Subject: Servo motor with holding brake for our drive range

Hello,

We sell servo drives online to small machine builders and to workshops that refit machine tools. We want an AC servo motor with a position encoder and a holding brake to go with our 2 kW drive, about 20,000 a year.

It must give 2 kW, 9.55 N m at 2,000 rpm, continuously in 40 °C air with no cooling air or water, and 28.65 N m in short peaks. Top speed is 3,000 rpm. The drive runs on 220 V and gives 11 A continuous and 33 A peak. The brake runs on 24 V and must hold 10 N m when power fails. The encoder must give 17 bits a turn over RS-485 from 5 V.

It replaces motors on existing machines: flange 130 mm square, pilot 110 h7 and 6 mm high, four M8 bolts on a 145 mm circle put in from the motor side. The shaft stands 55 mm out of the face and is 22 h6 over its outer 47 mm, with an 8 x 7 x 36 key and an M6 end thread. Our cables end in MIL-DTL-5015 plugs for inserts 20-18 (power) and 20-29 (encoder).

Pulleys load the shaft with 490 N across, at the middle of the key, and 98 N along. Bearings should last 20,000 hours at rated speed. Coolant and gearbox oil reach the motor, so we need IP65. Keep it within 240 mm behind the mounting face, 125 mm from the axis on the connector side, and 12 kg.

Motors travel singly by parcel. Most returns are for scratched shaft ends, and for rating plates nobody can read after a year of oily rags.

We expect you to have a normal motor factory: machining, grinding, presses, winding, impregnation, balancing and test stands, plus suppliers of castings, forgings, profiles, mouldings, sheet metal, powder parts, rubber, springs, gears, electronics and cable.

Regards,
Product management

# The design

**What the ratings ask of the rotor**

9.55 N m at 2,000 rpm (209 rad/s) is 2.0 kW, so the ratings agree. Three load cases follow: rated torque without end in 40 °C air, 28.65 N m in peaks, and 490 N across the shaft 37 mm ahead of the mounting face. The flange, shaft and plugs are given; I choose what lies behind the flange.

A 130 mm frame has room for a stator about 120 mm across. With a 74 mm bore and a 68 mm stack, rated torque needs a shear stress at the bore of 9.55 / (2π x 0.037² x 0.068) = 16 kPa, and the peak 49 kPa. Surface neodymium magnets can give that. Ferrite has about a third of their remanence, so the stack grows to about 200 mm; with the other 148 mm of body that makes about 350 mm against a limit of 240. A smaller, faster motor with a gear stage would put backlash between encoder and load. I take direct drive.

**Ten poles, twelve teeth, one coil on each**

Coils that span several teeth cross each other in the ends and take length. One coil a tooth reaches only about 10.5 mm past the stack. Each has 46 turns of 1.0 mm wire. Two parallel paths a phase put 5.5 A in each wire at rated current, or 7 A/mm². The copper loss is 3 x 11² x 0.19 ohm = 69 W cold and about 93 W hot.

The 136 sheets are 0.5 mm M400-50A. At 2.7 million sheets a year they come from a progressive die. The rotor carries two rows of ten N42SH arcs, 3.45 mm thick, on four sintered iron cores under a 0.3 mm glass band, with a 0.7 mm air gap. The estimated constant, at rated current and with hot magnets, is 0.87 N m/A, so 11 A gives 9.6 N m.

Slot liners, wedges and glass-filled PBT end insulators separate the coils from earthed iron. A ring-shaped circuit board joins the 24 coil ends, so no wires are laid from coil to coil by hand.

**A housing that grips the stator and clears the bolts**

The M8 bolts go in from behind, so the body's corners must be open. An extruded 6063-T6 section has them already notched. A die-cast tube would need draft: one degree over 140 mm is 2.4 mm of metal to bore away at one end.

The stator is 120.18 mm in a 120.00 mm seat. At 160 °C the housing grows by 0.39 mm and drops over it with 0.2 mm to spare. At 100 °C, 0.07 mm of interference remains. In a 4.4 mm wall that gives about 3 MPa of pressure and 0.7 kN m of grip, far above the peak torque. A 4 mm pin only sets the stator's angle.

The front shield has an 11.5 mm flange, too thick for sound high-pressure casting, so it is gravity die-cast in A356. The rear shield, encoder cap and connector base are thinner and are die-cast in A380. Four M6 screws hold each shield; the front ones sink below the mounting face.

**Bearings and the belt pull**

The bearings' middles are 153 mm apart and the pull is 49 mm ahead of the front one, which carries 490 x 202 / 153 = 647 N. A 6206 is fixed there between shoulder, circlip and retainer. With thrust and preload its equivalent load is about 0.9 kN; against a catalogue rating of 19.5 kN that is about 85,000 h at 2,000 rpm.

The rear 6204 slides. Between 20 and 100 °C the housing outgrows the shaft by about 0.14 mm over the span. A wave washer takes that up and preloads both bearings with 150 N, more than the 98 N thrust, so the shaft does not shift when pushed cold. Hot, the washer opens by that 0.14 mm and pushes less; its force there, with tolerances, must be worked out before release.

The shaft is C45. At its 22 mm root, bending and peak torque combine to under 30 MPa. Even tripled for the sharp step and the keyway, that is 90 MPa against a fatigue strength of about 250 MPa, so it holds.

**Where the brake sits**

Behind the rear shield, the brake would need its own sealed shell and would shed dust beside an optical encoder. I put it between winding and rear shield, where the housing covers it and the sealed rear bearing keeps dust from the encoder.

Six springs of 101 N clamp a disc on two faces from 68 to 86 mm. At a friction of 0.35 it holds 2 x 0.35 x 606 x 0.0385 = 16 N m, and 14 N m at the friction compound's minimum of 0.30. One face would give 8 N m and fail.

The coil must lift the armature on a low supply when hot. An estimated 420 ampere-turns across a 0.4 mm gap make 0.66 T on average, or about 0.75 kN before leakage, against 0.57 kN of springs. The new gap is 0.2 mm, which leaves 0.2 mm for tolerance and wear. Field and hub are sintered; armature and end plate are stamped and ground.

**Encoder and the two connectors**

The encoder is a bought 17-bit hollow-shaft unit on a 9 mm taper, with a coupling that flexes in every direction but turning. Nothing keys it; its zero is written on the test stand.

The power receptacle stands on a die-cast base, the encoder's on a pad of the cap. The phase leads pass a bushed window to a keyed plug in the base, so that the base comes off without soldering. The earth lead has its own screw. The brake leads come up under a small moulded cover and reach the base through a channel filled with sealant, which has to be cut out before the base can be taken away.

**Keeping oil out and the parcel intact**

A double-lip seal faces the machine. O-rings of 1.5 mm cord seal three spigots with 0.35 mm of squeeze, and flat gaskets seal the side covers. A moulded LDPE sleeve covers the 47 mm of usable shaft in transit. A clear film guards the rating label from oily rags.

**Assembly and service**

The wound, varnished stator goes into the hot housing. The rotor, already in its front shield, is screwed on next. The brake, lifted by 24 V, slides onto its hub while the rear is open, and four screws through the rear shield then draw it into place. Encoder, cap, base and lead cover follow. The encoder can be changed with the cap off, but its zero must then be written again. The brake needs the lead cover, the encoder, the rear shield and the rear bearing off.

**Check against the brief**

The model does not yet have the changes called for below: it still has the 68 mm stack, the seal's nose still stands 1 mm ahead of the pilot, the shaft is not hardened under the seal, and the wire is listed without a temperature class.

- 2 kW, 9.55 N m at 2,000 rpm on 11 A in 40 °C: to be tested. The 9.6 N m arises at the air gap and leaves almost nothing for drag in seal, bearings and iron; the 72 mm stack called for below raises it to about 10.1 N m. I estimate the winding at 105 to 118 °C, within class B but at or over the limit of class A, so wire and varnish must be ordered to class B or better. There is no temperature sensor, so the drive must limit overload.
- 28.65 N m on 33 A: missed when hot. I estimate 29.7 N m cold and 27.5 N m with magnets at 100 °C. Before release the stack must grow from 68 to 72 mm, which gives 27.5 x 72 / 68 = 29.1 N m hot, by estimate under 2% above the need and so to be tested; it adds about 0.3 kg and leaves the drive less voltage in hand at top speed.
- 3,000 rpm on 220 V: to be tested; the estimated back-EMF between lines is 165 V with hot magnets and 178 V with cold ones, or 175 V and 188 V with the longer stack. The winding's own voltage drop under load comes on top, and has yet to be set against what the drive can give.
- Brake, 10 N m on 24 V: holding is met by calculation, 13 N m at minimum friction and a worn gap of 0.4 mm. Lifting at that gap is not shown until the losses to leakage and iron are calculated. It has no wear adjuster and about 0.7° of backlash, so it is for holding, not for regular stopping.
- Encoder, 17 bits, RS-485, 5 V: met by the bought unit.
- Flange, shaft and plugs: met, except at the seal's nose, which stands 1 mm ahead of the pilot and may keep the motor from seating on an existing machine. Before release the nose, the seal, the front bearing and the whole body behind the flange must move back 1 mm.
- 490 N, 98 N and 20,000 h: met for bearing fatigue, about 85,000 h. Grease life is to be tested.
- IP65: to be tested. The seal runs on unhardened steel, which will wear sooner than a hard track; the shaft must be induction-hardened there to at least 45 HRC before release.
- Length behind the face: met, 216 mm, or 221 mm with the longer stack and the nose moved back. Reach from the axis: met, 113 mm.
- 12 kg: met. The specified mass is 9.2 kg, but my sum of the pieces is nearer 10.1 kg, or 10.4 kg with the longer stack, so the first motors must be weighed.
- Shaft end and label: protected; parcel drops and wiping are to be tested.
- 20,000 a year: met by the processes chosen.

design.py (build123d, millimetres) builds the pieces and their assembly, and ends with product, the parts list, where each made piece names the folder of its shop programs. Its other words: bodies: what moves as one, the first standing still; joins: how the copies of a body hold; joints: a tree, each at 0 in the pose drawn; after: joints that move first; holds_by: the pair that keeps a setting, or hand, or load; loose: taken away before the rest moves; stops: copies that meet at the end of a range; springs: their two ends; cables: drawn only; order: each copy with the way it comes from, and how far; show: about six seconds of the product at work; stands: false if it is held, hung or bolted down; mounted: what a wall, door or bench holds; in_place: wound, tied or threaded where it sits; yearly: how many are made in a year; spec: the ratings, loads, sizes and flows of such a product; drives: what moves each axis; tools: tool points with their payload. Part 1 of 3:

FILE: design.py
"""AC servo motor, 130 frame: 2 kW, 9.55 N m at 2000 rpm, with holding brake and encoder."""

from functools import cache
from math import cos, radians, sin, tan

from build123d import *


# Round pieces lie about Z, which runs to the rear, with +X toward the receptacles.
# Sizes that end in _AT are stations behind the mounting face.

FRAME, FLANGE_T, FLANGE_R = 130, 11.5, 8
MOUNT_PCD, MOUNT_D = 145, 9
PILOT_D, PILOT_H = 109.98, 6
SHAFT_D, SHAFT_OUT, SHAFT_USABLE, SHOULDER_EDGE = 21.99, 55, 47, 0.2
KEY_W, KEY_H, KEY_L, KEYWAY_DEPTH = 8, 7, 36, 4
KEY_ANGLE = 40
END_THREAD_DEPTH = 20
HALF = FRAME / 2

# Stations of the body
HOUSING_AT, HOUSING_L = 18, 140
REAR_AT = HOUSING_AT + HOUSING_L
REAR_T, REAR_BOSS_H = 11, 15
CAP_AT, CAP_L = REAR_AT + REAR_BOSS_H, 43

# Metric threads: pitch, tap drill, clearance hole
THREADS = {2.5: (0.45, 2.05, 2.9), 3: (0.5, 2.5, 3.4), 4: (0.7, 3.3, 4.5), 6: (1, 5, 6.6)}
STOCK, GATE_STOCK, FRONT_STOCK = 0.5, 0.8, 1  # machining stock: on die castings, on a face that carries the gate, on the front shield
LEAD_IN, THROUGH = 0.5, 150
RING_CORD, RING_GROOVE_W, RING_GROOVE_DEPTH = 1.5, 2, 1.15  # O-ring grooves
SPIGOT_L, SPIGOT_PLAY, RING_FROM_FACE = 5.5, 0.08, 1.6  # spigots
GASKET_T, GASKET_SET = 1, 0.8  # flat gaskets, free and squeezed

# Housing section
LOBE_HALF, NOTCH_FOOT, LOBE_R = 43.5, 47.6, 3
GROOVES, GROOVE_W = (26.5, 32), 4
GROOVE_DEPTH = 3
TIE = (57, 38)
TIES = [(TIE[0], TIE[1]), (-TIE[1], TIE[0]), (-TIE[0], -TIE[1]), (TIE[1], -TIE[0])]
PORT = (55.5, -38)
PORTS = [PORT, (-PORT[1], PORT[0]), (-PORT[0], -PORT[1]), (PORT[1], -PORT[0])]  # lightening ports in the four free lobes
TIE_GRIP, FRONT_TIE_GRIP, TIE_THREAD_DEPTH = 7, 9.5, 14
DOWEL, DOWEL_D, DOWEL_L, DOWEL_OUT = PORTS[0], 6, 12, 4  # clocks each shield
LOBE_POCKET, LOBE_POCKET_ENDS, LOBE_POCKET_R = (62.4, 16), (28.5, 40.8), 61.4  # the shields' lobes are cored from the joint face
RAW_BORE_D, FRONT_REGISTER_D, STATOR_SEAT_D, REAR_REGISTER_D = 118, 119, 120, 121
BRAKE_ROOM_D, REAR_REGISTER_L, BORE_RAMP = 120.4, 6, 1  # passes the stator, and leaves a floor under the lead cover's threads
STATOR_SEAT_END_AT, STATOR_PIN_AT, STATOR_PIN_D, STATOR_PIN_L = 105, 89, 4, 6  # a pin clocks the stator as it drops in
POWER_AT, PAD_L, PAD_SKIM, COVER_SEAT_RIM = 102, 44, 0.3, 0.7
PHASE_WAY_AT, PHASE_Y, PHASE_WAY = 113, -8, (16, 10)  # the phase leads come up into the connector base
PHASE_PLUG_AT, PHASE_PLUG, PHASE_PLUG_FOOT, PHASE_PITCH = 101, (17, 13, 5.5), 0.9, 3.5
EARTH_AT, EARTH_Y = 90.5, 12  # earth screw
# The brake's leads come up, with their plug, under the lead cover; a sealed channel leads on to the connector base
BRAKE_HOLE_AT, BRAKE_BUSH_D = 146, 10
BRAKE_PLUG_AT, BRAKE_PLUG = 138, (7, 4.6, 3.4)
CHANNEL_AT, CHANNEL_Y, CHANNEL_L, CHANNEL_W, CHANNEL_DEPTH = 122.5, 4, 17, 4, 2.2
LEAD_SEAL_L, BRAKE_WIRE_D, BRAKE_WIRE_PITCH = 8, 1, 1.6
BUSH_WALL, BUSH_FLANGE, BUSH_R, BUSH_GRIP = 1, 0.8, 59.5, 0.2  # flanged rubber bushes line both ways
LABEL_AT, LABEL_W, LABEL_H, LABEL_T = 54.5, 27, 50, 0.2
FILM_W, FILM_H, FILM_T = 29.5, 52, 0.1

# Front shield and bearing
NOSE_H, NOSE_D, DISH_FLOOR, DISH_IN_D, DISH_OUT_D, PILOT_RIM_D = 7, 55, 1, 67, 94, 103  # dished face
SEAL_D, SEAL_BORE, SEAL_W, SEAL_STOP_D = 47, 25, 7, 43  # DIN 3760 AS, its main lip toward the machine
FRONT_BEARING, FRONT_BEARING_AT = (30, 62, 16), 4  # 6206
RETAINER_BORE, RETAINER_D, RETAINER_T, RETAINER_SCREW_R = 56, 80, 3, 35
RETAINER_NIP = 0.15  # the bearing stands proud of its hub, so that the retainer clamps even the narrowest ring
FRONT_WEB_AT, FRONT_HUB_D, FRONT_RIB_AT, FRONT_RIBS, RIB_T = 3.5, 71, 15, 8, 3.4
TIE_POCKET_D = 11.6  # the front screws are sunk in the mounting face

# Rear shield and bearing
BOSS_D, TIE_SEAT = 94, (49, 31.5)
REAR_BEARING, REAR_SEAT_PLAY, WAVE_GAP = (20, 47, 14), 0.02, 2  # the 6204 slides against its wave washer
WAVES = 4  # of that washer
REAR_WEB_T, REAR_HUB_D, REAR_HOLE_D = 4, 55, 30
PLATEAU_D, PLATEAU_H = 66, REAR_BOSS_H + 5  # centres the cap and carries the encoder
BRAKE_SEAT, BRAKE_REGISTER_H, BRAKE_CORE_D, BRAKE_CORE_L, REAR_RIBS = 1, 2, 4.2, 11.5, 8

# Encoder cap
CAP_FLANGE_T, COLLAR_D, COLLAR_H = 3.5, 79, 8.5
CAP_ROOT_D, CAP_RIB_D, CAP_RIBS, CAP_RIB_W = 71, 74.2, 24, 5.6
CAP_PAD_R, CAP_PAD_W = 50, 40.6
CAP_SCREW_R, CAP_SCREW_ANGLES = 43, (60, 180, 300)
CAP_END_T, CAP_WINDOW_D, CAP_POCKET_DEPTH = 3, 33, 4.6  # the pad is cored from the joint face
SIGNAL_AT = 196

# Receptacles: MIL-DTL-5015 MS3102, shell size 20, coupling thread 1 1/4-18 UNEF
SHELL_FLANGE, SHELL_FLANGE_T, SHELL_PITCH = 38, 4, 29.4
SHELL_D, SHELL_BORE, SHELL_H = 31.75, 27, 22.5
SHELL_REAR_D, SHELL_REAR_L, SHELL_HOLE_D, INSERT_TOP = 28.5, 6, 29.5, 6
PIN_TOP, CUP_L, CUP_WALL, PIN_COLLAR = 17, 4, 0.45, (0.3, 2)
# Inserts 20-18P and 20-29P, seen on the pins: the letters run clockwise from the key, which lies at -X
BIG_PINS = {"B": (0, 6.6), "I": (0, 0), "F": (0, -6.6)}
SMALL_PINS = {"A": (-5.4, 4.4), "C": (5.4, 4.4), "D": (5.4, 0), "E": (5.4, -4.4), "G": (-5.4, -4.4), "H": (-5.4, 0)}
SIGNAL_INNER = {"N": 116, "P": 52, "R": -52, "S": -116, "T": 180}

# Connector base and lead cover
FOOT, FOOT_T, FOOT_R, FOOT_HOLE_D = (42, 52.8), 4, 5, 3.2
TOWER, TOWER_H, TOWER_R = 40.6, 24, 4.5
BASE_PITCH = (24, 47)
RAIL_GAP = 42  # two rails beside the gasket stand on bare metal of the housing: they earth the base and set the squeeze
BASE_RIB_W, BASE_RIB_OUT, BASE_RIB_H = 10.6, 24.5, 8
BASE_ROOM, BASE_TOP_T, BASE_BOSS_D, BASE_BOSS_L, FOOT_STOCK = 34, 3.5, 8, 10, 1.2
COVER_AT, COVER_L, COVER_W, COVER_H = POWER_AT + PAD_L / 2, 31, 25, 7.5
COVER_KNEE, COVER_END_H, COVER_SEAT_H, COVER_RIDGE_W = 20.7, 2.6, 4.5, 8.4
COVER_SCREW = (15.3, 8)
COVER_WALL = 1.4
COVER_DRILL_DEPTH, COVER_THREAD_DEPTH = 4.1, 3.4  # blind, so that no water follows the screws

# Shipping sleeve
SLEEVE_D, SLEEVE_WALL, SLEEVE_RIDGE_W, SLEEVE_RIDGE_R, SLEEVE_END_T = 25.1, 1, 11.1, 15.6, 1.2
SLEEVE_RIB_L, SLEEVE_RIB_R, SLEEVE_GRIP = 24, 1, 0.25  # three ribs spring the wall out on the shaft

# Stator: 12 slots, one coil of 46 turns a tooth, the two of a pair wound in opposite senses; 0.19 ohm a phase
SHEET_T, SHEETS = 0.5, 136
STACK_AT, STACK_L = 34, SHEET_T * SHEETS
STACK_END_AT = STACK_AT + STACK_L
STATOR_D, STATOR_BORE, SLOTS = STATOR_SEAT_D + 0.18, 74, 12  # shrunk in: still 0.07 tight at 100 C, and tight up to 150 C
KEY_NOTCH_R, KEY_NOTCH_W = 58.3, STATOR_PIN_D + 0.1  # behind a tooth, where the yoke's flux divides
TOOTH_W, SLOT_TOP, SLOT_BOTTOM, SLOT_OPENING, SLOT_R, SLOT_BOTTOM_R = 10, 39.3, 53.5, 3, 0.8, 1.6
PEG_R, PEG_HOLE_D, PEG_ANGLES = 55, 2.5, (30, 180, 330)
HALF_PITCH = 180 / SLOTS
# Liners and wedges keep 3 mm or more, through air and along surfaces, between the coils and earthed metal
LINER_T, LINER_PLAY, LINER_OUT = 0.5, 0.02, 2.6
WEDGE_W, WEDGE_T = 9.2, 0.5
SADDLE_W, SADDLE_T, SADDLE_R = 9.8, 3.8, 1.2
FENCE_R, FENCE_T, FENCE_W, FENCE_H = 37.05, 1.3, 16, 8.5
WALL_R, WALL_T, WALL_H = 54.1, 1.8, 8.4
COIL_IN, COIL_OUT, COIL_GAP, WIRE_D = 40.3, 51.3, SLOT_OPENING, 1  # the gap between two coils passes the winding needle
# The winder wraps each end of a coil round a pin in the insulator; the star board lies on six pillars, and three pegs clock it
TERMINAL, TERMINAL_D, TERMINAL_L, TERMINAL_DEPTH, POST_D = (53.5, 2.9), 1.2, 10.5, 4.8, 3.8
TERMINAL_GRIP = 0.01  # the barbs on the pin's shank are left out
PILLAR_R, PILLAR, PILLAR_H, PILLARS = 54.7, (2.2, 4), 11.5, 6
BOARD_PEG_D, BOARD_PEG_H, BOARD_PEG_HOLE, BOARD_PEG_ANGLES = 1.6, 3.2, 1.8, (75, 195, 255)
BOARD_T = 1.6
STAR_D, STAR_BORE, COIL_PAD_HOLE = 115, 78, 1.5
STAR_AT = STACK_END_AT + PILLAR_H
PHASE_PADS, PHASE_PAD_HOLE = {"U": (43, -PHASE_Y - 6.7), "V": (42.5, -PHASE_Y), "W": (42, -PHASE_Y + 6.7)}, 2
STAR_PAD = (-43, 0)
PHASE_LEAD_D, PHASE_LANE = 2, 2.8  # 1.5 mm2 in ETFE, 600 V
LACING_R, LACING_SPAN, LACING, LACING_HOLE = 50, 10, (1.5, 0.5), 2  # ties the phase leads to the board

# Rotor: 10 poles in two rows, air gap 0.7
POLES, CORE_D, CORE_SEAT_D, CORES = 10, 65, 32, 4
MAGNET_T, MAGNET_ARC, GLUE_LINE, BAND_T = 3.45, 31, 0.05, 0.3
LOCATOR_W, LOCATOR_H = 2.6, 1
CORE_HOLE_R, CORE_HOLE_D, CORE_HOLES = 24.2, 8, POLES
CORE_KEY, CORE_KEYWAY_DEPTH = (6, 6, 63), 3.5
BALANCE_D, BALANCE_T, BALANCE_BORE = 70, 3, 31.92  # shrunk on, and still tight at 100 C
COLLAR_DIA, WAIST_D = 36, 29

# Brake: six springs of 101 N hold 16 N m on two faces at a friction of 0.35, and 10 N m down to 0.22;
# hot and on 21.6 V the coil has 420 ampere-turns, and lifts them across 0.4, which leaves 0.2 for tolerance and wear
FIELD_D, FIELD_BORE, FIELD_L = 104, 40, 22
POCKET_IN_D, POCKET_OUT_D, POCKET_DEPTH, POCKET_EDGE = 64, 84, 16, 0.6
BRAKE_R, SPRING_ANGLES, SPACER_ANGLES = 47, range(45, 405, 60), (75, 195, 315)
BRAKE_SCREW_R, BRAKE_THREAD_DEPTH = 27.5, 10.5  # four screws come through the rear shield, inside the cap's seal
SPRING_D, SPRING_WIRE, SPRING_COILS, SPRING_FREE, SPRING_POCKET_D, SPRING_POCKET = 6, 1.2, 7, 17, 6.5, 13.1
ARMATURE_T, ARMATURE_BORE, GUIDE_D, LIFT = 5.8, 42, 7.14, 0.2  # the guide holes are reamed 9/32 inch
DISC_D, DISC_T, DISC_STOCK, LINING_BORE, PLATE_T = 86, 4, 0.3, 68, 2.8  # the spacers keep the disc within 1 of the axis, half of what the lead-ins take
DISC_RELIEF, DISC_BOSS_D, DISC_BOSS_H, DISC_LEAD_IN, SQUARE_STOCK = 0.5, 48, 2, 0.8, 0.6
SPACER_D, SPACER_L, SPACER_THREAD_DEPTH = 7, LIFT + ARMATURE_T + DISC_T, 10
BRAKE_LEAD_D, BRAKE_LEAD_ANGLE, LEAD_BUSH_L = 4.5, 60, 11
HUB_AF, HUB_CORNER_R, HUB_PLAY, HUB_LEAD_IN = 32, 5.5, 0.1, 1.2  # with the guide holes, 0.7 degrees of backlash
HUB_L, HUB_SEAT_D, HUB_AT = 20, 25, 114
HUB_KEY = (8, 7, 18)
FIELD_AT = REAR_AT - BRAKE_SEAT - FIELD_L
ARMATURE_AT = FIELD_AT - LIFT - ARMATURE_T
DISC_AT = ARMATURE_AT - DISC_T
PLATE_AT = DISC_AT - PLATE_T

# Encoder: a bought hollow-shaft unit of size 37, 17 bits a turn, on a 9 mm taper of 1 in 10
PLATEAU_AT = REAR_AT + PLATEAU_H
NECK_D, TAPER_D, TAPER_L, TAPER = 14, 9, 12, 1 / 10
FLEX_T, FLEX_RISE, FLEX_H, FLEX_W, FLEX_LEG, FLEX_END, FLEX_TAB, FLEX_BEND_R = 0.2, 3.5, 12, 16, 23, 31, 12, 0.8
FLEX_HOLE_D, FLEX_SCREW_R, FLEX_SLOT_L = 39, 27.5, 4
ENCODER_AT = PLATEAU_AT + FLEX_RISE
ENCODER_D, ENCODER_L, ENCODER_BORE, ENCODER_SEAM = 37, 22, 13, 12
ENCODER_HUB_D, ENCODER_HUB_FOOT, ENCODER_HUB_TOP = 12, 1, 20
ENCODER_PLUG, SOCKET_Z, SOCKET_DEPTH, SOCKET_ANGLE = (4.2, 7.5, 7), 17.5, 4, 45


def polar(r, angle):
    return r * cos(radians(angle)), r * sin(radians(angle))


def turned_by(point, angle):
    x, y, *rest = point
    c, s = polar(1, angle)
    return (x * c - y * s, x * s + y * c, *rest)


def around(points, count):
    return [turned_by(p, 360 * k / count) for k in range(count) for p in points]


def rounded(before, corner, after):
    """The arc that rounds a corner (x, y, radius): its start, middle and end."""
    point = Vector(*corner[:2])
    if len(corner) < 3:
        return point, point, point
    back, on = (Vector(*before[:2]) - point).normalized(), (Vector(*after[:2]) - point).normalized()
    half, radius = radians(back.get_angle(on)) / 2, corner[2]
    return point + back * radius / tan(half), point + (back + on).normalized() * (radius / sin(half) - radius), point + on * radius / tan(half)


def outline(points, plane=Plane.XY):
    """A closed sketch through corners (x, y) or (x, y, corner radius)."""
    arcs = [rounded(points[k - 2], points[k - 1], points[k]) for k in range(len(points))]
    edges = []
    for arc, following in zip(arcs, arcs[1:] + arcs[:1]):
        if arc[0] != arc[2]:
            edges.append(Edge.make_three_point_arc(*arc))
        edges.append(Edge.make_line(arc[2], following[0]))
    with BuildSketch(plane) as sketch:
        add(Face(Wire(edges)))
    return sketch.sketch


def section(points):
    """Half a section, (r, z), for a revolve about Z."""
    return outline(points, Plane.XZ)


def tap_drill_depth(size, depth):
    return depth + 2 * THREADS[size][0]


@cache
def tapped(size, depth):
    """A blind tapped hole from z = 0 downward, with its tap drill's point."""
    core, floor = THREADS[size][1] / 2, -tap_drill_depth(size, depth)
    with BuildPart() as hole:
        revolve(section([(0, 0), (size / 2, 0), (size / 2, -depth), (core, -depth), (core, floor), (0, floor - core / tan(radians(59)))]), Axis.Z)
    return hole.part


@cache
def drilled(d, depth):
    with BuildPart() as hole:
        revolve(section([(0, 0), (d / 2, 0), (d / 2, -depth), (0, -depth - d / 2 / tan(radians(59)))]), Axis.Z)
    return hole.part


def facing_front(z):
    """A face at z that looks toward the shaft end; its y is the piece's -Y."""
    return Plane((0, 0, z), x_dir=(1, 0, 0), z_dir=(0, 0, -1))


def facing_side(r, z):
    """A face at r that looks toward the receptacles; its x runs to the rear and its y up."""
    return Plane((r, 0, z), x_dir=(0, 0, 1), z_dir=(1, 0, 0))


def ring_groove(d, face, way):
    """The O-ring groove in a spigot of diameter d that leaves the face in the direction way."""
    near, far = face + way * RING_FROM_FACE, face + way * (RING_FROM_FACE + RING_GROOVE_W)
    return [(d / 2, near), (d / 2 - RING_GROOVE_DEPTH, near), (d / 2 - RING_GROOVE_DEPTH, far), (d / 2, far)]


def spigot(d, face, way, length=SPIGOT_L):
    """A spigot's contour from its end to the joint face, with a lead-in for the bore."""
    r, end = (d - SPIGOT_PLAY) / 2, face + way * length
    return [(r - LEAD_IN, end), (r, end - way * 0.8), (r, face)]


def body_outline(grooved):
    """The body's section: a square with notched corners that leave room for the mounting bolts."""
    eighth = []
    for y in GROOVES if grooved else ():
        floor = HALF - GROOVE_DEPTH
        eighth += [(HALF, y, 0.5), (floor, y, 1), (floor, y + GROOVE_W, 1), (HALF, y + GROOVE_W, 0.5)]
    eighth += [(HALF, LOBE_HALF, LOBE_R), (NOTCH_FOOT, LOBE_HALF, 1.5)]
    return around(eighth + [(y, x, r) for x, y, r in reversed(eighth)], 4)


def lobe_pockets(z):
    """The pockets in a shield's lobes, outside its spigot: short beside a screw or the dowel, long in the free lobes."""
    (x, start), (short, long) = LOBE_POCKET, LOBE_POCKET_ENDS
    with BuildSketch(Plane.XY.offset(z)) as pockets:
        for k in range(4):
            for side, end in ((1, short), (-1, long if k else short)):
                with Locations(Rot(Z=90 * k) * Pos(x, side * (start + end) / 2)):
                    Rectangle(25, end - start, align=(Align.MAX, Align.CENTER))
        Circle(LOBE_POCKET_R, mode=Mode.SUBTRACT)
        fillet(pockets.vertices(), 1.1)
    return pockets.sketch


# ---------------------------------------------------------------- body

FRONT_BEARING_END_AT = FRONT_BEARING_AT + FRONT_BEARING[2]
FRONT_HUB_END_AT = FRONT_BEARING_END_AT - RETAINER_NIP
FRONT_NOSE_CUT = [(SEAL_D / 2 - 2, -NOSE_H), (40, -NOSE_H), (40, -PILOT_H), (PILOT_D / 2 - LEAD_IN, -PILOT_H),
                  (PILOT_D / 2, LEAD_IN - PILOT_H), (PILOT_D / 2, 0), (92, 0)]
FRONT_SEAL_CUT = [(SEAL_D / 2 + LEAD_IN, -NOSE_H), (SEAL_D / 2, 0.8 - NOSE_H), (SEAL_D / 2, SEAL_W - NOSE_H), (SEAL_STOP_D / 2 - 1, SEAL_W - NOSE_H)]
FRONT_SPIGOT_CUT = [(54, HOUSING_AT + SPIGOT_L), *spigot(FRONT_REGISTER_D, HOUSING_AT, 1), (80, HOUSING_AT)]
FRONT_BEARING_CUT = [(RETAINER_D / 2 + 1, FRONT_HUB_END_AT), (FRONT_BEARING[1] / 2 + LEAD_IN, FRONT_HUB_END_AT),
                     (FRONT_BEARING[1] / 2, FRONT_HUB_END_AT - LEAD_IN), (FRONT_BEARING[1] / 2, FRONT_BEARING_AT), (27, FRONT_BEARING_AT), (27, FRONT_BEARING_AT - 1.5),
                     (SEAL_STOP_D / 2, FRONT_BEARING_AT - 1.5), (SEAL_STOP_D / 2, -2)]
RETAINER_SCREWS = around([polar(RETAINER_SCREW_R, 180 / FRONT_RIBS)], FRONT_RIBS // 2)
M3_DEPTH, SUNK_HEAD_D = 6.5, 6.72


@cache
def front_shield_casting():
    pilot, register, seat = PILOT_D / 2 + FRONT_STOCK, FRONT_REGISTER_D / 2 + FRONT_STOCK, FRONT_BEARING[1] / 2 - FRONT_STOCK
    rim, hub, hub_end = HOUSING_AT + SPIGOT_L + FRONT_STOCK, FRONT_HUB_D / 2, FRONT_HUB_END_AT + FRONT_STOCK
    pockets, seal_floor = lobe_pockets(HOUSING_AT + FRONT_STOCK), SEAL_W - NOSE_H - FRONT_STOCK
    with BuildPart() as casting:
        with BuildSketch(Plane.XY.offset(FLANGE_T)):
            RectangleRounded(FRAME, FRAME, FLANGE_R)
        extrude(amount=-FLANGE_T - FRONT_STOCK, taper=1.5)
        fillet(casting.faces().sort_by(Axis.Z)[0].edges(), 2.5)
        extrude(outline(body_outline(False), Plane.XY.offset(FLANGE_T)), HOUSING_AT + FRONT_STOCK - FLANGE_T, dir=(0, 0, 1), taper=2)
        # Pilot, dished face and seal nose
        revolve(section([(0, -NOSE_H - FRONT_STOCK), (NOSE_D / 2, -NOSE_H - FRONT_STOCK), (DISH_IN_D / 2, -DISH_FLOOR, 2), (DISH_OUT_D / 2, -DISH_FLOOR, 2),
                         (PILOT_RIM_D / 2, -PILOT_H - FRONT_STOCK), (pilot, -PILOT_H - FRONT_STOCK), (pilot + 0.25, 0), (0, 0)]), Axis.Z)
        # Spigot and bearing hub, with the room for the coil ends between them
        revolve(section([(0, FLANGE_T), (register + 0.4, FLANGE_T), (register, rim), (50, rim), (50, hub_end), (0, hub_end)]), Axis.Z)
        revolve(section([(hub + 0.8, FRONT_WEB_AT, 2), (55.7, FRONT_WEB_AT, 2), (56.5, 26), (hub, 26)]), Axis.Z, mode=Mode.SUBTRACT)
        with BuildSketch(Plane.XY.offset(FRONT_WEB_AT - 1)):
            with PolarLocations(46, FRONT_RIBS, 180 / FRONT_RIBS):
                Rectangle(24, RIB_T)
        extrude(amount=FRONT_RIB_AT - FRONT_WEB_AT + 1, taper=2)
        with BuildSketch(Plane.XY.offset(FRONT_WEB_AT - 1)):
            with Locations(*RETAINER_SCREWS):
                Circle(4.6)
        extrude(amount=hub_end - FRONT_WEB_AT + 1, taper=2)
        revolve(section([(0, -9), (SEAL_D / 2 - 1, -9), (SEAL_D / 2 - 1.3, seal_floor), (20.5, seal_floor), (20.4, 1), (20.5, 3.5), (25.9, 3.5), (26, 5),
                         (seat - 0.7, 5), (seat, 26), (0, 26)]), Axis.Z, mode=Mode.SUBTRACT)
        # Cored mounting holes, screw pockets and lobes
        with BuildSketch(Plane.XY.offset(-FRONT_STOCK)):
            with PolarLocations(MOUNT_PCD / 2, 4, 45):
                Circle(MOUNT_D / 2 - 0.8)
        extrude(amount=FLANGE_T + FRONT_STOCK, taper=2, mode=Mode.SUBTRACT)
        with BuildSketch(Plane.XY.offset(-FRONT_STOCK)):
            with Locations(*TIES):
                Circle(TIE_POCKET_D / 2)
        extrude(amount=HOUSING_AT - FRONT_TIE_GRIP + FRONT_STOCK, taper=2, mode=Mode.SUBTRACT)
        extrude(pockets, FRONT_WEB_AT - HOUSING_AT, taper=2, mode=Mode.SUBTRACT)
        with BuildSketch(Plane.XY.offset(HOUSING_AT + FRONT_STOCK)):
            with Locations(DOWEL):
                Circle(DOWEL_D / 2 - 0.3)
        extrude(amount=FRONT_WEB_AT - HOUSING_AT, taper=2, mode=Mode.SUBTRACT)
    return casting.part


def make_front_shield():
    casting, dowel_hole, m3 = front_shield_casting(), drilled(DOWEL_D + 0.1, DOWEL_OUT + 0.8), tapped(3, M3_DEPTH)
    with BuildPart() as shield:
        add(casting)
        revolve(section(FRONT_NOSE_CUT + [(92, -10), (SEAL_D / 2 - 2, -10)]), Axis.Z, mode=Mode.SUBTRACT)
        revolve(section(FRONT_SEAL_CUT + [(SEAL_STOP_D / 2 - 1, -NOSE_H)]), Axis.Z, mode=Mode.SUBTRACT)
        revolve(section(FRONT_SPIGOT_CUT + [(80, 27), (54, 27)]), Axis.Z, mode=Mode.SUBTRACT)
        revolve(section(ring_groove(FRONT_REGISTER_D, HOUSING_AT, 1)), Axis.Z, mode=Mode.SUBTRACT)
        revolve(section(FRONT_BEARING_CUT + [(0, -2), (0, 27), (RETAINER_D / 2 + 1, 27)]), Axis.Z, mode=Mode.SUBTRACT)
        with Locations(*[(x, y, FRONT_HUB_END_AT) for x, y in RETAINER_SCREWS]):
            add(m3, mode=Mode.SUBTRACT)
        with PolarLocations(MOUNT_PCD / 2, 4, 45):
            Hole(MOUNT_D / 2, THROUGH)
        with Locations(*TIES):
            Hole(THREADS[6][2] / 2, THROUGH)
        with Locations((*DOWEL, HOUSING_AT)):
            add(dowel_hole, mode=Mode.SUBTRACT)
    return shield.part


def make_bearing_retainer():
    with BuildPart() as retainer:
        with BuildSketch():
            Circle(RETAINER_D / 2)
            Circle(RETAINER_BORE / 2, mode=Mode.SUBTRACT)
        extrude(amount=RETAINER_T)
        with Locations(*[(x, y, RETAINER_T) for x, y in RETAINER_SCREWS]):
            CounterSinkHole(THREADS[3][2] / 2, SUNK_HEAD_D / 2, counter_sink_angle=90)
    return retainer.part


HOUSING_BORE_CUT = [(REAR_REGISTER_D / 2 + LEAD_IN, HOUSING_L), (REAR_REGISTER_D / 2, HOUSING_L - 0.8),
                    (REAR_REGISTER_D / 2, HOUSING_L - REAR_REGISTER_L), (BRAKE_ROOM_D / 2, HOUSING_L - REAR_REGISTER_L - BORE_RAMP),
                    (BRAKE_ROOM_D / 2, STATOR_SEAT_END_AT - HOUSING_AT + BORE_RAMP), (STATOR_SEAT_D / 2, STATOR_SEAT_END_AT - HOUSING_AT),
                    (STATOR_SEAT_D / 2, STACK_AT - HOUSING_AT), (FRONT_REGISTER_D / 2, STACK_AT - HOUSING_AT), (FRONT_REGISTER_D / 2, 0)]
HOUSING_MOUTH_CUT = [(FRONT_REGISTER_D / 2 + LEAD_IN, 0), (FRONT_REGISTER_D / 2, 0.8)]
PAD_R = HALF - PAD_SKIM
BASE_THREAD_DEPTH = 5.2
COVER_SCREWS = [(COVER_SCREW[0], side * COVER_SCREW[1]) for side in (1, -1)]
DOWEL_PORT, DOWEL_SEAT_D = (DOWEL_D - 0.2, DOWEL_L - DOWEL_OUT + 0.6), DOWEL_D - 0.03
STATOR_PIN_SEAT_D, BRAKE_WAY_D = STATOR_PIN_D - 0.02, BRAKE_BUSH_D - BUSH_GRIP
COVER_SEAT, COVER_SEAT_R = (COVER_L + COVER_SEAT_RIM, COVER_W + 2 * COVER_SEAT_RIM), 3
SIDE_MOUTHS = [(STATOR_PIN_AT, STATOR_PIN_SEAT_D), (BRAKE_HOLE_AT, BRAKE_WAY_D)]  # station and diameter


def phase_way(grow):
    """The outline of the phase leads' bush, larger all round by grow."""
    with BuildSketch() as slot:
        SlotOverall(PHASE_WAY[0] + 2 * grow, PHASE_WAY[1] + 2 * grow, rotation=90)
    return slot.sketch


def make_housing():
    base_thread, dowel_port = tapped(3, BASE_THREAD_DEPTH), drilled(*DOWEL_PORT)
    pad = facing_side(PAD_R, -HOUSING_AT)
    window = pad * Pos(PHASE_WAY_AT, PHASE_Y, 1) * phase_way(-BUSH_GRIP / 2)
    mouth = pad * Pos(PHASE_WAY_AT, PHASE_Y, -LEAD_IN) * phase_way(-BUSH_GRIP / 2)
    with BuildPart() as housing:
        extrude(outline(body_outline(True)), HOUSING_L, dir=(0, 0, 1))
        with Locations(*TIES, *PORTS):
            Hole(THREADS[6][1] / 2, THROUGH)
        revolve(section(HOUSING_BORE_CUT + [(0, 0), (0, HOUSING_L)]), Axis.Z, mode=Mode.SUBTRACT)
        revolve(section(HOUSING_MOUTH_CUT + [(0, 0.8), (0, 0)]), Axis.Z, mode=Mode.SUBTRACT)
        for end in (0, HOUSING_L):
            with Locations(*[(x, y, end) for x, y in TIES]):
                Cylinder(3, 2 * TIE_THREAD_DEPTH, mode=Mode.SUBTRACT)
            with Locations((*DOWEL, end)):
                Cylinder(DOWEL_SEAT_D / 2, 2 * (DOWEL_L - DOWEL_OUT), mode=Mode.SUBTRACT)
        with Locations(facing_front(0) * Pos(DOWEL[0], -DOWEL[1]), Pos(*DOWEL, HOUSING_L)):
            add(dowel_port, mode=Mode.SUBTRACT)
        # Sealing faces of the connector base and the lead cover
        with BuildSketch(pad):
            with Locations((POWER_AT, 0)):
                Rectangle(PAD_L, 2 * GROOVES[0] + 2)
            with Locations((COVER_AT, 0)):
                RectangleRounded(2 * COVER_SEAT[0], COVER_SEAT[1], COVER_SEAT_R)
        extrude(amount=1, mode=Mode.SUBTRACT)
        with Locations(pad * Pos(POWER_AT, 0)):
            with GridLocations(*BASE_PITCH, 2, 2):
                add(base_thread, mode=Mode.SUBTRACT)
        # Ways for the leads, the stator's pin and the earth screw, all inside a gasket
        extrude(window, -10, mode=Mode.SUBTRACT)
        extrude(mouth, 2 * LEAD_IN, taper=-45, mode=Mode.SUBTRACT)
        with BuildSketch(pad.offset(1)):
            for station, d in SIDE_MOUTHS:
                with Locations((station, 0)):
                    Circle(d / 2)
            with Locations((EARTH_AT, EARTH_Y)):
                Circle(4 / 2)
        extrude(amount=-10, mode=Mode.SUBTRACT)
        for station, d in SIDE_MOUTHS:
            with Locations(pad * Pos(station, 0)):
                Cone(d / 2, d / 2 + 2 * LEAD_IN, 2 * LEAD_IN, mode=Mode.SUBTRACT)
        with BuildSketch(pad):
            with Locations((CHANNEL_AT, CHANNEL_Y)):
                SlotOverall(CHANNEL_L, CHANNEL_W)
        extrude(amount=-CHANNEL_DEPTH, mode=Mode.SUBTRACT)
        # Blind threads of the lead cover
        for d, depth in ((2.5, COVER_THREAD_DEPTH), (THREADS[2.5][1], COVER_DRILL_DEPTH)):
            with BuildSketch(facing_side(PAD_R, COVER_AT - HOUSING_AT)):
                with Locations(*COVER_SCREWS):
                    Circle(d / 2)
            extrude(amount=-depth, mode=Mode.SUBTRACT)
    return housing.part


BRAKE_REGISTER_R = FIELD_D / 2 + 0.1
REAR_SEAT_R, REAR_SEAT_END = (REAR_BEARING[1] + REAR_SEAT_PLAY) / 2, REAR_BEARING[2] + WAVE_GAP
REAR_SPIGOT_CUT = [(55, -SPIGOT_L), *spigot(REAR_REGISTER_D, 0, -1), (80, 0)]
REAR_BEARING_CUT = [(BRAKE_REGISTER_R + LEAD_IN, -BRAKE_SEAT - BRAKE_REGISTER_H), (BRAKE_REGISTER_R, LEAD_IN - BRAKE_SEAT - BRAKE_REGISTER_H),
                    (BRAKE_REGISTER_R, -BRAKE_SEAT), (REAR_SEAT_R + LEAD_IN, -BRAKE_SEAT), (REAR_SEAT_R, LEAD_IN - BRAKE_SEAT),
                    (REAR_SEAT_R, REAR_SEAT_END), (REAR_HOLE_D / 2, REAR_SEAT_END), (REAR_HOLE_D / 2, PLATEAU_H + 1)]
REAR_PLATEAU_CUT = [(12, PLATEAU_H), *spigot(PLATEAU_D, REAR_BOSS_H, 1, PLATEAU_H - REAR_BOSS_H), (56, REAR_BOSS_H)]
CAP_SCREWS = [polar(CAP_SCREW_R, a) for a in CAP_SCREW_ANGLES]
BRAKE_SCREWS = around([polar(BRAKE_SCREW_R, 45)], 4)
FLEX_SCREWS = [(0, FLEX_SCREW_R), (0, -FLEX_SCREW_R)]


@cache
def rear_shield_casting():
    register, plateau, seat = REAR_REGISTER_D / 2 + STOCK, PLATEAU_D / 2 + STOCK, REAR_BEARING[1] / 2 - STOCK
    rim, hub, web, nose = -SPIGOT_L - STOCK, REAR_HUB_D / 2, REAR_T - REAR_WEB_T, -BRAKE_SEAT - STOCK
    pockets = lobe_pockets(-GATE_STOCK)
    with BuildPart() as casting:
        extrude(outline(body_outline(False), Plane.XY.offset(-GATE_STOCK)), REAR_T + GATE_STOCK, dir=(0, 0, 1), taper=1.5)
        fillet(casting.faces().sort_by(Axis.Z)[-1].edges(), 1)
        # Sunk seats of the four screws
        with BuildSketch(Plane.XY.offset(TIE_GRIP)):
            with PolarLocations(0, 4):
                with Locations(TIE_SEAT):
                    RectangleRounded(30, 30, 6, align=Align.MIN)
        extrude(amount=REAR_T, taper=-3, mode=Mode.SUBTRACT)
        # Boss under the encoder cap
        with BuildSketch(Plane.XY.offset(REAR_T)):
            Circle(BOSS_D / 2 + 0.2)
            Rectangle(CAP_PAD_R + 0.2, CAP_PAD_W + 0.4, align=(Align.MIN, Align.CENTER))
        extrude(amount=REAR_BOSS_H + STOCK - REAR_T, taper=3)
        revolve(section([(0, rim), (register - 0.2, rim), (register, 0), (plateau + 0.4, 0), (plateau - 0.2, PLATEAU_H + STOCK), (0, PLATEAU_H + STOCK)]), Axis.Z)
        extrude(pockets, web + GATE_STOCK, taper=3, mode=Mode.SUBTRACT)
        with BuildSketch(Plane.XY.offset(-GATE_STOCK)):
            with Locations(DOWEL):
                Circle(DOWEL_D / 2 - 0.3)
        extrude(amount=web + GATE_STOCK, taper=2.5, mode=Mode.SUBTRACT)
        # Room round the bearing hub
        revolve(section([(0, -7), (0, nose), (hub, nose), (hub + 0.6, REAR_T, 2), (42.6, REAR_T, 1.5), (43, web, 1.5), (56.7, web, 2), (57.4, -7)]), Axis.Z, mode=Mode.SUBTRACT)
        with BuildSketch(Plane.XY.offset(REAR_T + 1)):
            with PolarLocations(37, len(BRAKE_SCREWS), 45):
                Rectangle(21, RIB_T + 0.4)
        extrude(amount=nose - REAR_T - 1, taper=2)
        with BuildSketch(Plane.XY.offset(web + 1)):
            with PolarLocations(52.2, REAR_RIBS):
                Rectangle(12, RIB_T + 0.6)
        extrude(amount=-web - 1 - BRAKE_SEAT - BRAKE_REGISTER_H, taper=2)
        revolve(section([(0, rim), (0, nose), (BRAKE_REGISTER_R - STOCK - 0.2, nose), (BRAKE_REGISTER_R - STOCK, rim)]), Axis.Z, mode=Mode.SUBTRACT)
        with BuildSketch(Plane.XY.offset(REAR_T + 1)):
            with Locations(*BRAKE_SCREWS):
                Circle(4.8)
        extrude(amount=nose - REAR_T - 1, taper=2)
        with BuildSketch(Plane.XY.offset(PLATEAU_H + STOCK)):
            with Locations(*BRAKE_SCREWS):
                Circle(BRAKE_CORE_D / 2)
        extrude(amount=-BRAKE_CORE_L, taper=1.5, mode=Mode.SUBTRACT)
        with BuildSketch(Plane.XY.offset(REAR_T + 1)):
            with Locations(*CAP_SCREWS):
                Circle(3.8)
        extrude(amount=-7.5, taper=3)
        revolve(section([(0, -2), (seat + 0.3, -2), (seat - 0.3, REAR_SEAT_END - STOCK), (REAR_HOLE_D / 2 - 0.6, REAR_SEAT_END - STOCK),
                         (REAR_HOLE_D / 2 - 0.3, PLATEAU_H + 1), (0, PLATEAU_H + 1)]), Axis.Z, mode=Mode.SUBTRACT)
    return casting.part


def make_rear_shield():
    casting, dowel_hole = rear_shield_casting(), drilled(DOWEL_D + 0.1, DOWEL_OUT + 0.8)
    m3 = tapped(3, M3_DEPTH)
    with BuildPart() as shield:
        add(casting)
        revolve(section(REAR_SPIGOT_CUT + [(80, -7), (55, -7)]), Axis.Z, mode=Mode.SUBTRACT)
        revolve(section(ring_groove(REAR_REGISTER_D, 0, -1)), Axis.Z, mode=Mode.SUBTRACT)
        revolve(section(REAR_BEARING_CUT + [(0, PLATEAU_H + 1), (0, -4), (BRAKE_REGISTER_R + LEAD_IN, -4)]), Axis.Z, mode=Mode.SUBTRACT)
        revolve(section(REAR_PLATEAU_CUT + [(56, PLATEAU_H + 2), (12, PLATEAU_H + 2)]), Axis.Z, mode=Mode.SUBTRACT)
        revolve(section(ring_groove(PLATEAU_D, REAR_BOSS_H, 1)), Axis.Z, mode=Mode.SUBTRACT)
        with Locations(*TIES):
            Hole(THREADS[6][2] / 2, THROUGH)
        with Locations(facing_front(0) * Pos(DOWEL[0], -DOWEL[1])):
            add(dowel_hole, mode=Mode.SUBTRACT)
        with Locations(*BRAKE_SCREWS):
            Hole(THREADS[4][2] / 2, THROUGH)
        with Locations(*[(x, y, REAR_BOSS_H) for x, y in CAP_SCREWS], *[(x, y, PLATEAU_H) for x, y in FLEX_SCREWS]):
            add(m3, mode=Mode.SUBTRACT)
    return shield.part


CAP_BORE_L = PLATEAU_H - REAR_BOSS_H + 0.5
CAP_ROOM = [(0, -1), (PLATEAU_D / 2 - 0.25, -1), (PLATEAU_D / 2 - 1.3, CAP_L - CAP_END_T, 2), (0, CAP_L - CAP_END_T)]
CAP_WINDOW = [(0, 20), (CAP_WINDOW_D / 2 - 0.7, 20), (CAP_WINDOW_D / 2, CAP_PAD_R + 3), (0, CAP_PAD_R + 3)]


def cap_window():
    """The cored passage from the pad into the cap."""
    with BuildPart() as window:
        revolve(section(CAP_WINDOW), Axis.Z)
    return facing_side(0, SIGNAL_AT - CAP_AT) * window.part


def cap_ribs(z):
    """The ribbed section of the cap at z, which narrows by one degree of draft."""
    inset = (z - COLLAR_H) * tan(radians(1))
    root, crest, half = CAP_ROOT_D / 2 - 0.3 - inset, CAP_RIB_D / 2 - inset, CAP_RIB_W / 2 - 0.55 * inset
    rib = [(root, -half - 0.7, 0.6), (crest, 0.5 - half, 1), (crest, half - 0.5, 1), (root, half + 0.7, 0.6)]
    return outline(around(rib, CAP_RIBS), Plane.XY.offset(z))


@cache
def encoder_cap_casting():
    window = cap_window()
    with BuildPart() as casting:
        revolve(section([(0, -STOCK), (BOSS_D / 2, -STOCK), (BOSS_D / 2 - 0.2, CAP_FLANGE_T, 0.6), (COLLAR_D / 2 + 0.2, CAP_FLANGE_T, 2.5),
                         (COLLAR_D / 2, COLLAR_H, 0.8), (0, COLLAR_H)]), Axis.Z)
        with BuildSketch(Plane.XY.offset(CAP_FLANGE_T)):
            with Locations(*CAP_SCREWS):
                Circle(3.3)
        extrude(amount=COLLAR_H, taper=-3, mode=Mode.SUBTRACT)
        loft([cap_ribs(COLLAR_H), cap_ribs(CAP_L)], ruled=True)
        # Pad of the encoder receptacle
        with BuildSketch(Plane.XY.offset(-STOCK)):
            with Locations((20, 0)):
                Rectangle(CAP_PAD_R + 0.9 - 20, CAP_PAD_W, align=(Align.MIN, Align.CENTER))
        extrude(amount=CAP_L + STOCK, taper=0.8)
        with BuildSketch(Plane.XY.offset(-STOCK)) as pocket:
            with Locations((CAP_PAD_R - CAP_END_T, 0)):
                Rectangle(20, CAP_PAD_W - 2 * CAP_END_T, align=(Align.MAX, Align.CENTER))
            Circle(PLATEAU_D / 2 + CAP_END_T, mode=Mode.SUBTRACT)
            fillet(pocket.vertices(), 1.5)
        extrude(amount=CAP_POCKET_DEPTH + STOCK, taper=3, mode=Mode.SUBTRACT)
        revolve(section(CAP_ROOM), Axis.Z, mode=Mode.SUBTRACT)
        add(window, mode=Mode.SUBTRACT)
    return casting.part


def make_encoder_cap():
    casting, m3 = encoder_cap_casting(), tapped(3, M3_DEPTH)
    pad, bore = facing_side(CAP_PAD_R, SIGNAL_AT - CAP_AT), PLATEAU_D / 2
    with BuildPart() as cap:
        add(casting)
        split(bisect_by=Plane.XY)
        split(bisect_by=pad, keep=Keep.BOTTOM)
        revolve(section([(0, 0), (bore + LEAD_IN, 0), (bore, LEAD_IN), (bore, CAP_BORE_L), (0, CAP_BORE_L)]), Axis.Z, mode=Mode.SUBTRACT)
        with Locations(*CAP_SCREWS):
            Hole(THREADS[3][2] / 2, THROUGH)
        with Locations(pad):
            with GridLocations(SHELL_PITCH, SHELL_PITCH, 2, 2):
                add(m3, mode=Mode.SUBTRACT)
    return cap.part


@cache
def connector_base_casting():
    top = TOWER_H + STOCK
    with BuildPart() as casting:
        with BuildSketch(Plane.XY.offset(-FOOT_STOCK)):
            RectangleRounded(*FOOT, FOOT_R)
        extrude(amount=FOOT_T + FOOT_STOCK, taper=2)
        fillet(casting.faces().sort_by(Axis.Z)[-1].edges(), 0.5)
        with BuildSketch(Plane.XY.offset(FOOT_T)):
            RectangleRounded(TOWER, TOWER, TOWER_R)
        extrude(amount=top - FOOT_T, taper=1.1)
        # Scallops for the screw heads, and a buttress between each pair
        with BuildSketch(Plane.XY.offset(FOOT_T)):
            with GridLocations(*BASE_PITCH, 2, 2):
                Circle(3.9)
        extrude(amount=top, taper=-1.1, mode=Mode.SUBTRACT)
        with BuildSketch(Plane.XY.offset(FOOT_T)):
            Rectangle(BASE_RIB_W, 2 * BASE_RIB_OUT)
        buttress = extrude(amount=BASE_RIB_H - FOOT_T, taper=4, mode=Mode.PRIVATE)
        add(buttress.fillet(2.5, buttress.faces().sort_by(Axis.Z)[-1].edges().filter_by(Axis.X)))
        with BuildSketch(Plane.XY.offset(-FOOT_STOCK)):
            RectangleRounded(BASE_ROOM, BASE_ROOM, 3)
        extrude(amount=TOWER_H - BASE_TOP_T + FOOT_STOCK, taper=2, mode=Mode.SUBTRACT)
        with BuildSketch(Plane.XY.offset(TOWER_H - 1)):
            with GridLocations(SHELL_PITCH, SHELL_PITCH, 2, 2):
                Circle(BASE_BOSS_D / 2)
        extrude(amount=1 - BASE_BOSS_L, taper=3)
        with BuildSketch(Plane.XY.offset(top)):
            Circle(SHELL_HOLE_D / 2 + 0.25)
        extrude(amount=-BASE_TOP_T - STOCK, taper=4, mode=Mode.SUBTRACT)
    return casting.part


def make_connector_base():
    casting, m3 = connector_base_casting(), tapped(3, M3_DEPTH)
    with BuildPart() as base:
        add(casting)
        split(bisect_by=Plane.XY.offset(-GASKET_SET))
        split(bisect_by=Plane.XY.offset(TOWER_H), keep=Keep.BOTTOM)
        # The gasket's bed, between the rails
        with BuildSketch():
            Rectangle(2 * FOOT[0], RAIL_GAP)
        extrude(amount=-GASKET_SET, mode=Mode.SUBTRACT)
        with GridLocations(*BASE_PITCH, 2, 2):
            Hole(FOOT_HOLE_D / 2, THROUGH)
        with Locations((0, 0, TOWER_H)):
            with GridLocations(SHELL_PITCH, SHELL_PITCH, 2, 2):
                add(m3, mode=Mode.SUBTRACT)
    return base.part


@cache
def cover_body(wall):
    """The lead cover's outside, or with a wall the room under it."""
    slope = (COVER_H - COVER_END_H) / (COVER_L - COVER_KNEE)
    with BuildPart() as body:
        with BuildSketch():
            with Locations((COVER_L / 2, 0)):
                RectangleRounded(COVER_L - 2 * wall, COVER_W - 2 * wall, 2.4 - wall)
        extrude(amount=COVER_H - wall, taper=4)
        split(bisect_by=Plane((COVER_KNEE - wall / 4, 0, COVER_H - wall), z_dir=(slope, 0, 1)), keep=Keep.BOTTOM)
        with BuildSketch(Plane.XY.offset(COVER_SEAT_H - wall)):
            for side in (1, -1):
                with Locations((COVER_SCREW[0] - 3.6 + 15, side * (COVER_RIDGE_W / 2 + 8))):
                    RectangleRounded(30 + 2 * wall, 16 + 2 * wall, 3.6 + wall)
        extrude(amount=COVER_H, taper=-4, mode=Mode.SUBTRACT)
    return body.part


def make_lead_cover():
    outside, room = cover_body(0), cover_body(COVER_WALL)
    with BuildPart() as cover:
        add(outside)
        add(room, mode=Mode.SUBTRACT)
        with BuildSketch():
            with Locations(*COVER_SCREWS):
                Circle(3.2)
        extrude(amount=COVER_SEAT_H - 1, taper=-3)
        with BuildSketch():
            with Locations(*COVER_SCREWS):
                Circle(THREADS[2.5][2] / 2)
        extrude(amount=COVER_SEAT_H, taper=-1, mode=Mode.SUBTRACT)
    return cover.part


BASE_GASKET = around([(FOOT[0] / 2, side * (RAIL_GAP / 2 - 0.3), 1) for side in (-1, 1)], 2)
BASE_WINDOW = around([(BASE_ROOM / 2, BASE_ROOM / 2, 3)], 4)


def make_base_gasket():
    with BuildPart() as gasket:
        extrude(outline(BASE_GASKET), GASKET_T, dir=(0, 0, 1))
        extrude(outline(BASE_WINDOW), GASKET_T, dir=(0, 0, 1), mode=Mode.SUBTRACT)
    return gasket.part


COVER_GASKET = [(0, -COVER_W / 2, 2.4), (COVER_L, -COVER_W / 2, 2.4), (COVER_L, COVER_W / 2, 2.4), (0, COVER_W / 2, 2.4)]
COVER_GASKET_HOLES = [((BRAKE_HOLE_AT - COVER_AT, 0), BRAKE_BUSH_D + 2 * BUSH_FLANGE + 0.4), ((CHANNEL_AT + LEAD_SEAL_L / 2 + 3.5 - COVER_AT, CHANNEL_Y - 1), 7),
                      *[(p, 3) for p in COVER_SCREWS]]


def make_cover_gasket():
    with BuildPart() as gasket:
        extrude(outline(COVER_GASKET), GASKET_T, dir=(0, 0, 1))
        for centre, d in COVER_GASKET_HOLES:
            with Locations(centre):
                Hole(d / 2, THROUGH)
    return gasket.part


SHELL_OUTLINE = around([(SHELL_FLANGE / 2, SHELL_FLANGE / 2, 4)], 4)
LABEL = [(sx * LABEL_W / 2, sy * LABEL_H / 2, 2) for sx, sy in ((1, 1), (-1, 1), (-1, -1), (1, -1))]


def make_label():
    with BuildPart() as label:
        extrude(outline(LABEL), LABEL_T, dir=(0, 0, 1))
    return label.part


FILM = around([(FILM_W / 2, side * FILM_H / 2, 0.5) for side in (-1, 1)], 2)


def make_label_film():
    """A clear film guards the label; its rim sticks to the housing, and is drawn flat."""
    with BuildPart() as film:
        extrude(outline(FILM), FILM_T, dir=(0, 0, 1))
    return film.part


@cache
def sleeve_body(wall):
    """The sleeve's outside, or with a wall its room; its mouth lies on z = 0."""
    with BuildPart() as body:
        with BuildSketch() as mouth:
            Circle(SLEEVE_D / 2 - wall)
            Rectangle(SLEEVE_RIDGE_R - wall, SLEEVE_RIDGE_W - 2 * wall, align=(Align.MIN, Align.CENTER))
            corners = mouth.vertices().group_by(Axis.X)
            fillet(corners[-1], 1.7 - wall)
            fillet(corners[-2], 0.3 + wall / 2)
        extrude(amount=SHAFT_USABLE + (0 if wall else SLEEVE_END_T), taper=0.55)
        if wall:
            with BuildSketch(Plane.XY.offset(SHAFT_USABLE)):
                with PolarLocations(SHAFT_D / 2 - SLEEVE_GRIP + SLEEVE_RIB_R, 3, 60):
                    Circle(SLEEVE_RIB_R)
            extrude(amount=-SLEEVE_RIB_L, taper=0.55, mode=Mode.SUBTRACT)
        else:
            fillet(body.faces().sort_by(Axis.Z)[-1].edges(), 1)
    return body.part


def make_sleeve():
    outside, room = sleeve_body(0), sleeve_body(SLEEVE_WALL)
    with BuildPart() as sleeve:
        add(outside)
        add(room, mode=Mode.SUBTRACT)
    return sleeve.part


# ---------------------------------------------------------------- rotor

BALANCE_AT = (STACK_AT - BALANCE_T, STACK_END_AT)
SHAFT_END_AT = PLATEAU_AT + TAPER_L

# Steps of the shaft from the tip: diameter, and the station where it ends; bearing seats are k5
SHAFT_STEPS = [(SHAFT_D, SHAFT_USABLE - SHAFT_OUT), (SEAL_BORE, 0.5), (FRONT_BEARING[0] + 0.01, FRONT_BEARING_END_AT), (COLLAR_DIA, BALANCE_AT[0]),
               (CORE_SEAT_D, STACK_END_AT + BALANCE_T + 1), (WAIST_D, HUB_AT), (HUB_SEAT_D - 0.02, REAR_AT), (REAR_BEARING[0] + 0.01, CAP_AT),
               (NECK_D, PLATEAU_AT)]
# DIN 471 grooves: diameter, from, width
SHAFT_GROOVES = [(28.6, FRONT_BEARING_AT - 1.6, 1.6), (23.9, HUB_AT + HUB_L, 1.3)]
# DIN 6885 seats: shaft diameter, depth, width, length, middle
KEYSEATS = [(CORE_SEAT_D, CORE_KEYWAY_DEPTH, CORE_KEY[0], CORE_KEY[2], STACK_AT + STACK_L / 2),
            (HUB_SEAT_D, KEYWAY_DEPTH, HUB_KEY[0], HUB_KEY[2], HUB_AT + HUB_L / 2)]
OUT_KEY_FLOOR, OUT_KEYWAY_W = round(SHAFT_D) / 2 - KEYWAY_DEPTH, KEY_W - 0.03  # P9
STUB_THREAD_DEPTH = 10


def on_taper(z):
    """(r, z) on the encoder's taper, z behind its root."""
    return (TAPER_D - TAPER * z) / 2, z


SHAFT_TAPER = [(r, PLATEAU_AT + z) for r, z in (on_taper(0), on_taper(TAPER_L - 0.3))]


def shaft_contour():
    """(r, z) from the tip to the rear end, each step chamfered where a part is pushed on."""
    points, start, before = [], -SHAFT_OUT, 0
    for k, (d, end) in enumerate(SHAFT_STEPS):
        after = SHAFT_STEPS[k + 1][0] if k + 1 < len(SHAFT_STEPS) else 0
        r, edge = d / 2, {0: 1, 1: SHOULDER_EDGE}.get(k, LEAD_IN)
        points += [(r - edge, start), (r, start + edge)] if d > before else [(r, start)]
        points += [(r, end - LEAD_IN), (r - LEAD_IN, end)] if d > after else [(r, end)]
        start, before = end, d
    return [*points, *SHAFT_TAPER, (SHAFT_TAPER[-1][0] - 0.3, SHAFT_END_AT)]


def make_shaft():
    end_thread, stub_thread = tapped(6, END_THREAD_DEPTH), tapped(4, STUB_THREAD_DEPTH)
    with BuildPart() as shaft:
        revolve(section([(0, -SHAFT_OUT), *shaft_contour(), (0, SHAFT_END_AT)]), Axis.Z)
        for d, start, width in SHAFT_GROOVES:
            revolve(section([(d / 2, start), (20, start), (20, start + width), (d / 2, start + width)]), Axis.Z, mode=Mode.SUBTRACT)
        with BuildSketch(facing_side(OUT_KEY_FLOOR, -SHAFT_OUT)):
            SlotOverall(2 * KEY_L, OUT_KEYWAY_W)
        extrude(amount=KEY_H, mode=Mode.SUBTRACT)
        for d, depth, width, length, middle in KEYSEATS:
            with BuildSketch(facing_side(d / 2 - depth, middle)):
                SlotOverall(length, width)
            extrude(amount=depth + 1, mode=Mode.SUBTRACT)
        with Locations(facing_front(-SHAFT_OUT)):
            add(end_thread, mode=Mode.SUBTRACT)
        with Locations((0, 0, SHAFT_END_AT)):
            add(stub_thread, mode=Mode.SUBTRACT)
    return shaft.part


CORE_BORE_D = CORE_SEAT_D + 0.06
CORE_KEYWAY = (CORE_SEAT_D / 2 - CORE_KEYWAY_DEPTH + CORE_KEY[1] + 0.3, CORE_KEY[0] + 0.06)
CORE_HOLES_AT = [polar(CORE_HOLE_R, (k + 0.5) * 360 / CORE_HOLES) for k in range(CORE_HOLES)]


def make_rotor_core():
    """A quarter of the iron sleeve: ribs space the magnets, and a hole lies under each pole, where the flux divides."""
    with BuildPart() as core:
        with BuildSketch():
            Circle(CORE_D / 2)
            with PolarLocations(CORE_D / 2, POLES):
                RectangleRounded(2 * LOCATOR_H, LOCATOR_W, 0.3)
            Circle(CORE_BORE_D / 2, mode=Mode.SUBTRACT)
            RectangleRounded(*CORE_KEYWAY, 0.25, align=(Align.MIN, Align.CENTER), mode=Mode.SUBTRACT)
            with Locations(*CORE_HOLES_AT):
                Circle(CORE_HOLE_D / 2, mode=Mode.SUBTRACT)
        extrude(amount=STACK_L / CORES)
    return core.part


def make_balance_ring():
    r = BALANCE_BORE / 2
    with BuildPart() as ring:
        revolve(section([(r + LEAD_IN, 0), (BALANCE_D / 2, 0), (BALANCE_D / 2, BALANCE_T), (r, BALANCE_T), (r, LEAD_IN)]), Axis.Z)
    return ring.part


MAGNET_R = CORE_D / 2 + GLUE_LINE


def make_magnet():
    with BuildPart() as magnet:
        with BuildSketch(Plane.XZ.rotated((0, 0, -MAGNET_ARC / 2))):
            with Locations((MAGNET_R, 0)):
                Rectangle(MAGNET_T, STACK_L / 2, align=Align.MIN)
        revolve(axis=Axis.Z, revolution_arc=MAGNET_ARC)
    return magnet.part


def make_ring(bore, d, length):
    with BuildPart() as ring:
        with BuildSketch():
            Circle(d / 2)
            Circle(bore / 2, mode=Mode.SUBTRACT)
        extrude(amount=length)
    return ring.part


def make_key(width, height, length, open_end=False):
    """DIN 6885 form A, or form AB with one square end; its length lies along X."""
    with BuildPart() as key:
        with BuildSketch():
            SlotOverall(length, width)
            if open_end:
                Rectangle(length / 2, width, align=(Align.MAX, Align.CENTER))
        extrude(amount=height)
        chamfer(key.faces().sort_by(Axis.Z)[-1].edges(), 0.3)
    return key.part


# ---------------------------------------------------------------- stator

def slot_half_width(r, inset=0):
    """Half the slot's width at r along its middle, inside a lining of that thickness."""
    return r * tan(radians(HALF_PITCH)) - (TOOTH_W / 2 + inset) / cos(radians(HALF_PITCH))


def slot_outline():
    """One slot about +X, open into the bore."""
    half = [(STATOR_BORE / 2 - 1.5, -SLOT_OPENING / 2), (SLOT_TOP, -SLOT_OPENING / 2, 0.3),
            (SLOT_TOP, -slot_half_width(SLOT_TOP), SLOT_R), (SLOT_BOTTOM, -slot_half_width(SLOT_BOTTOM), SLOT_BOTTOM_R)]
    return half + [(x, -y, *r) for x, y, *r in reversed(half)]


PEGS_AT = [polar(PEG_R, a) for a in PEG_ANGLES]
BOARD_PEGS = [polar(PILLAR_R, a) for a in BOARD_PEG_ANGLES]
KEY_NOTCH = [(KEY_NOTCH_R + x, side * KEY_NOTCH_W / 2, 0.3) for x, side in ((0, -1), (3, -1), (3, 1), (0, 1))]
TERMINALS = [(TERMINAL[0], side * TERMINAL[1]) for side in (-1, 1)]
LINER_L = STACK_L + 2 * LINER_OUT


def make_stator_sheet():
    slot, notch = outline(slot_outline()), outline(KEY_NOTCH)
    with BuildPart() as sheet:
        with BuildSketch():
            Circle(STATOR_D / 2)
            Circle(STATOR_BORE / 2, mode=Mode.SUBTRACT)
            with PolarLocations(0, SLOTS, HALF_PITCH):
                add(slot, mode=Mode.SUBTRACT)
            with Locations(*PEGS_AT):
                Circle(PEG_HOLE_D / 2, mode=Mode.SUBTRACT)
            add(notch, mode=Mode.SUBTRACT)
        extrude(amount=SHEET_T)
    return sheet.part


def liner_corners(inset):
    """The liner's corners, from one lip round the slot to the other."""
    top, bottom = SLOT_TOP + inset, SLOT_BOTTOM - inset
    half = [(top, -SLOT_OPENING / 2), (top, -slot_half_width(top, inset), SLOT_R - inset), (bottom, -slot_half_width(bottom, inset), SLOT_BOTTOM_R - inset)]
    return half + [(x, -y, *r) for x, y, *r in reversed(half)]


def make_slot_liner():
    with BuildPart() as liner:
        extrude(outline(liner_corners(LINER_PLAY) + liner_corners(LINER_PLAY + LINER_T)[::-1]), LINER_L, dir=(0, 0, 1))
    return liner.part


WEDGE = around([(LINER_L / 2, side * WEDGE_W / 2, 1.5) for side in (-1, 1)], 2)


def make_slot_wedge():
    """Shuts a slot: it lies on the liner's lips, under both coils."""
    with BuildPart() as wedge:
        extrude(outline(WEDGE), WEDGE_T, dir=(0, 0, 1))
    return wedge.part
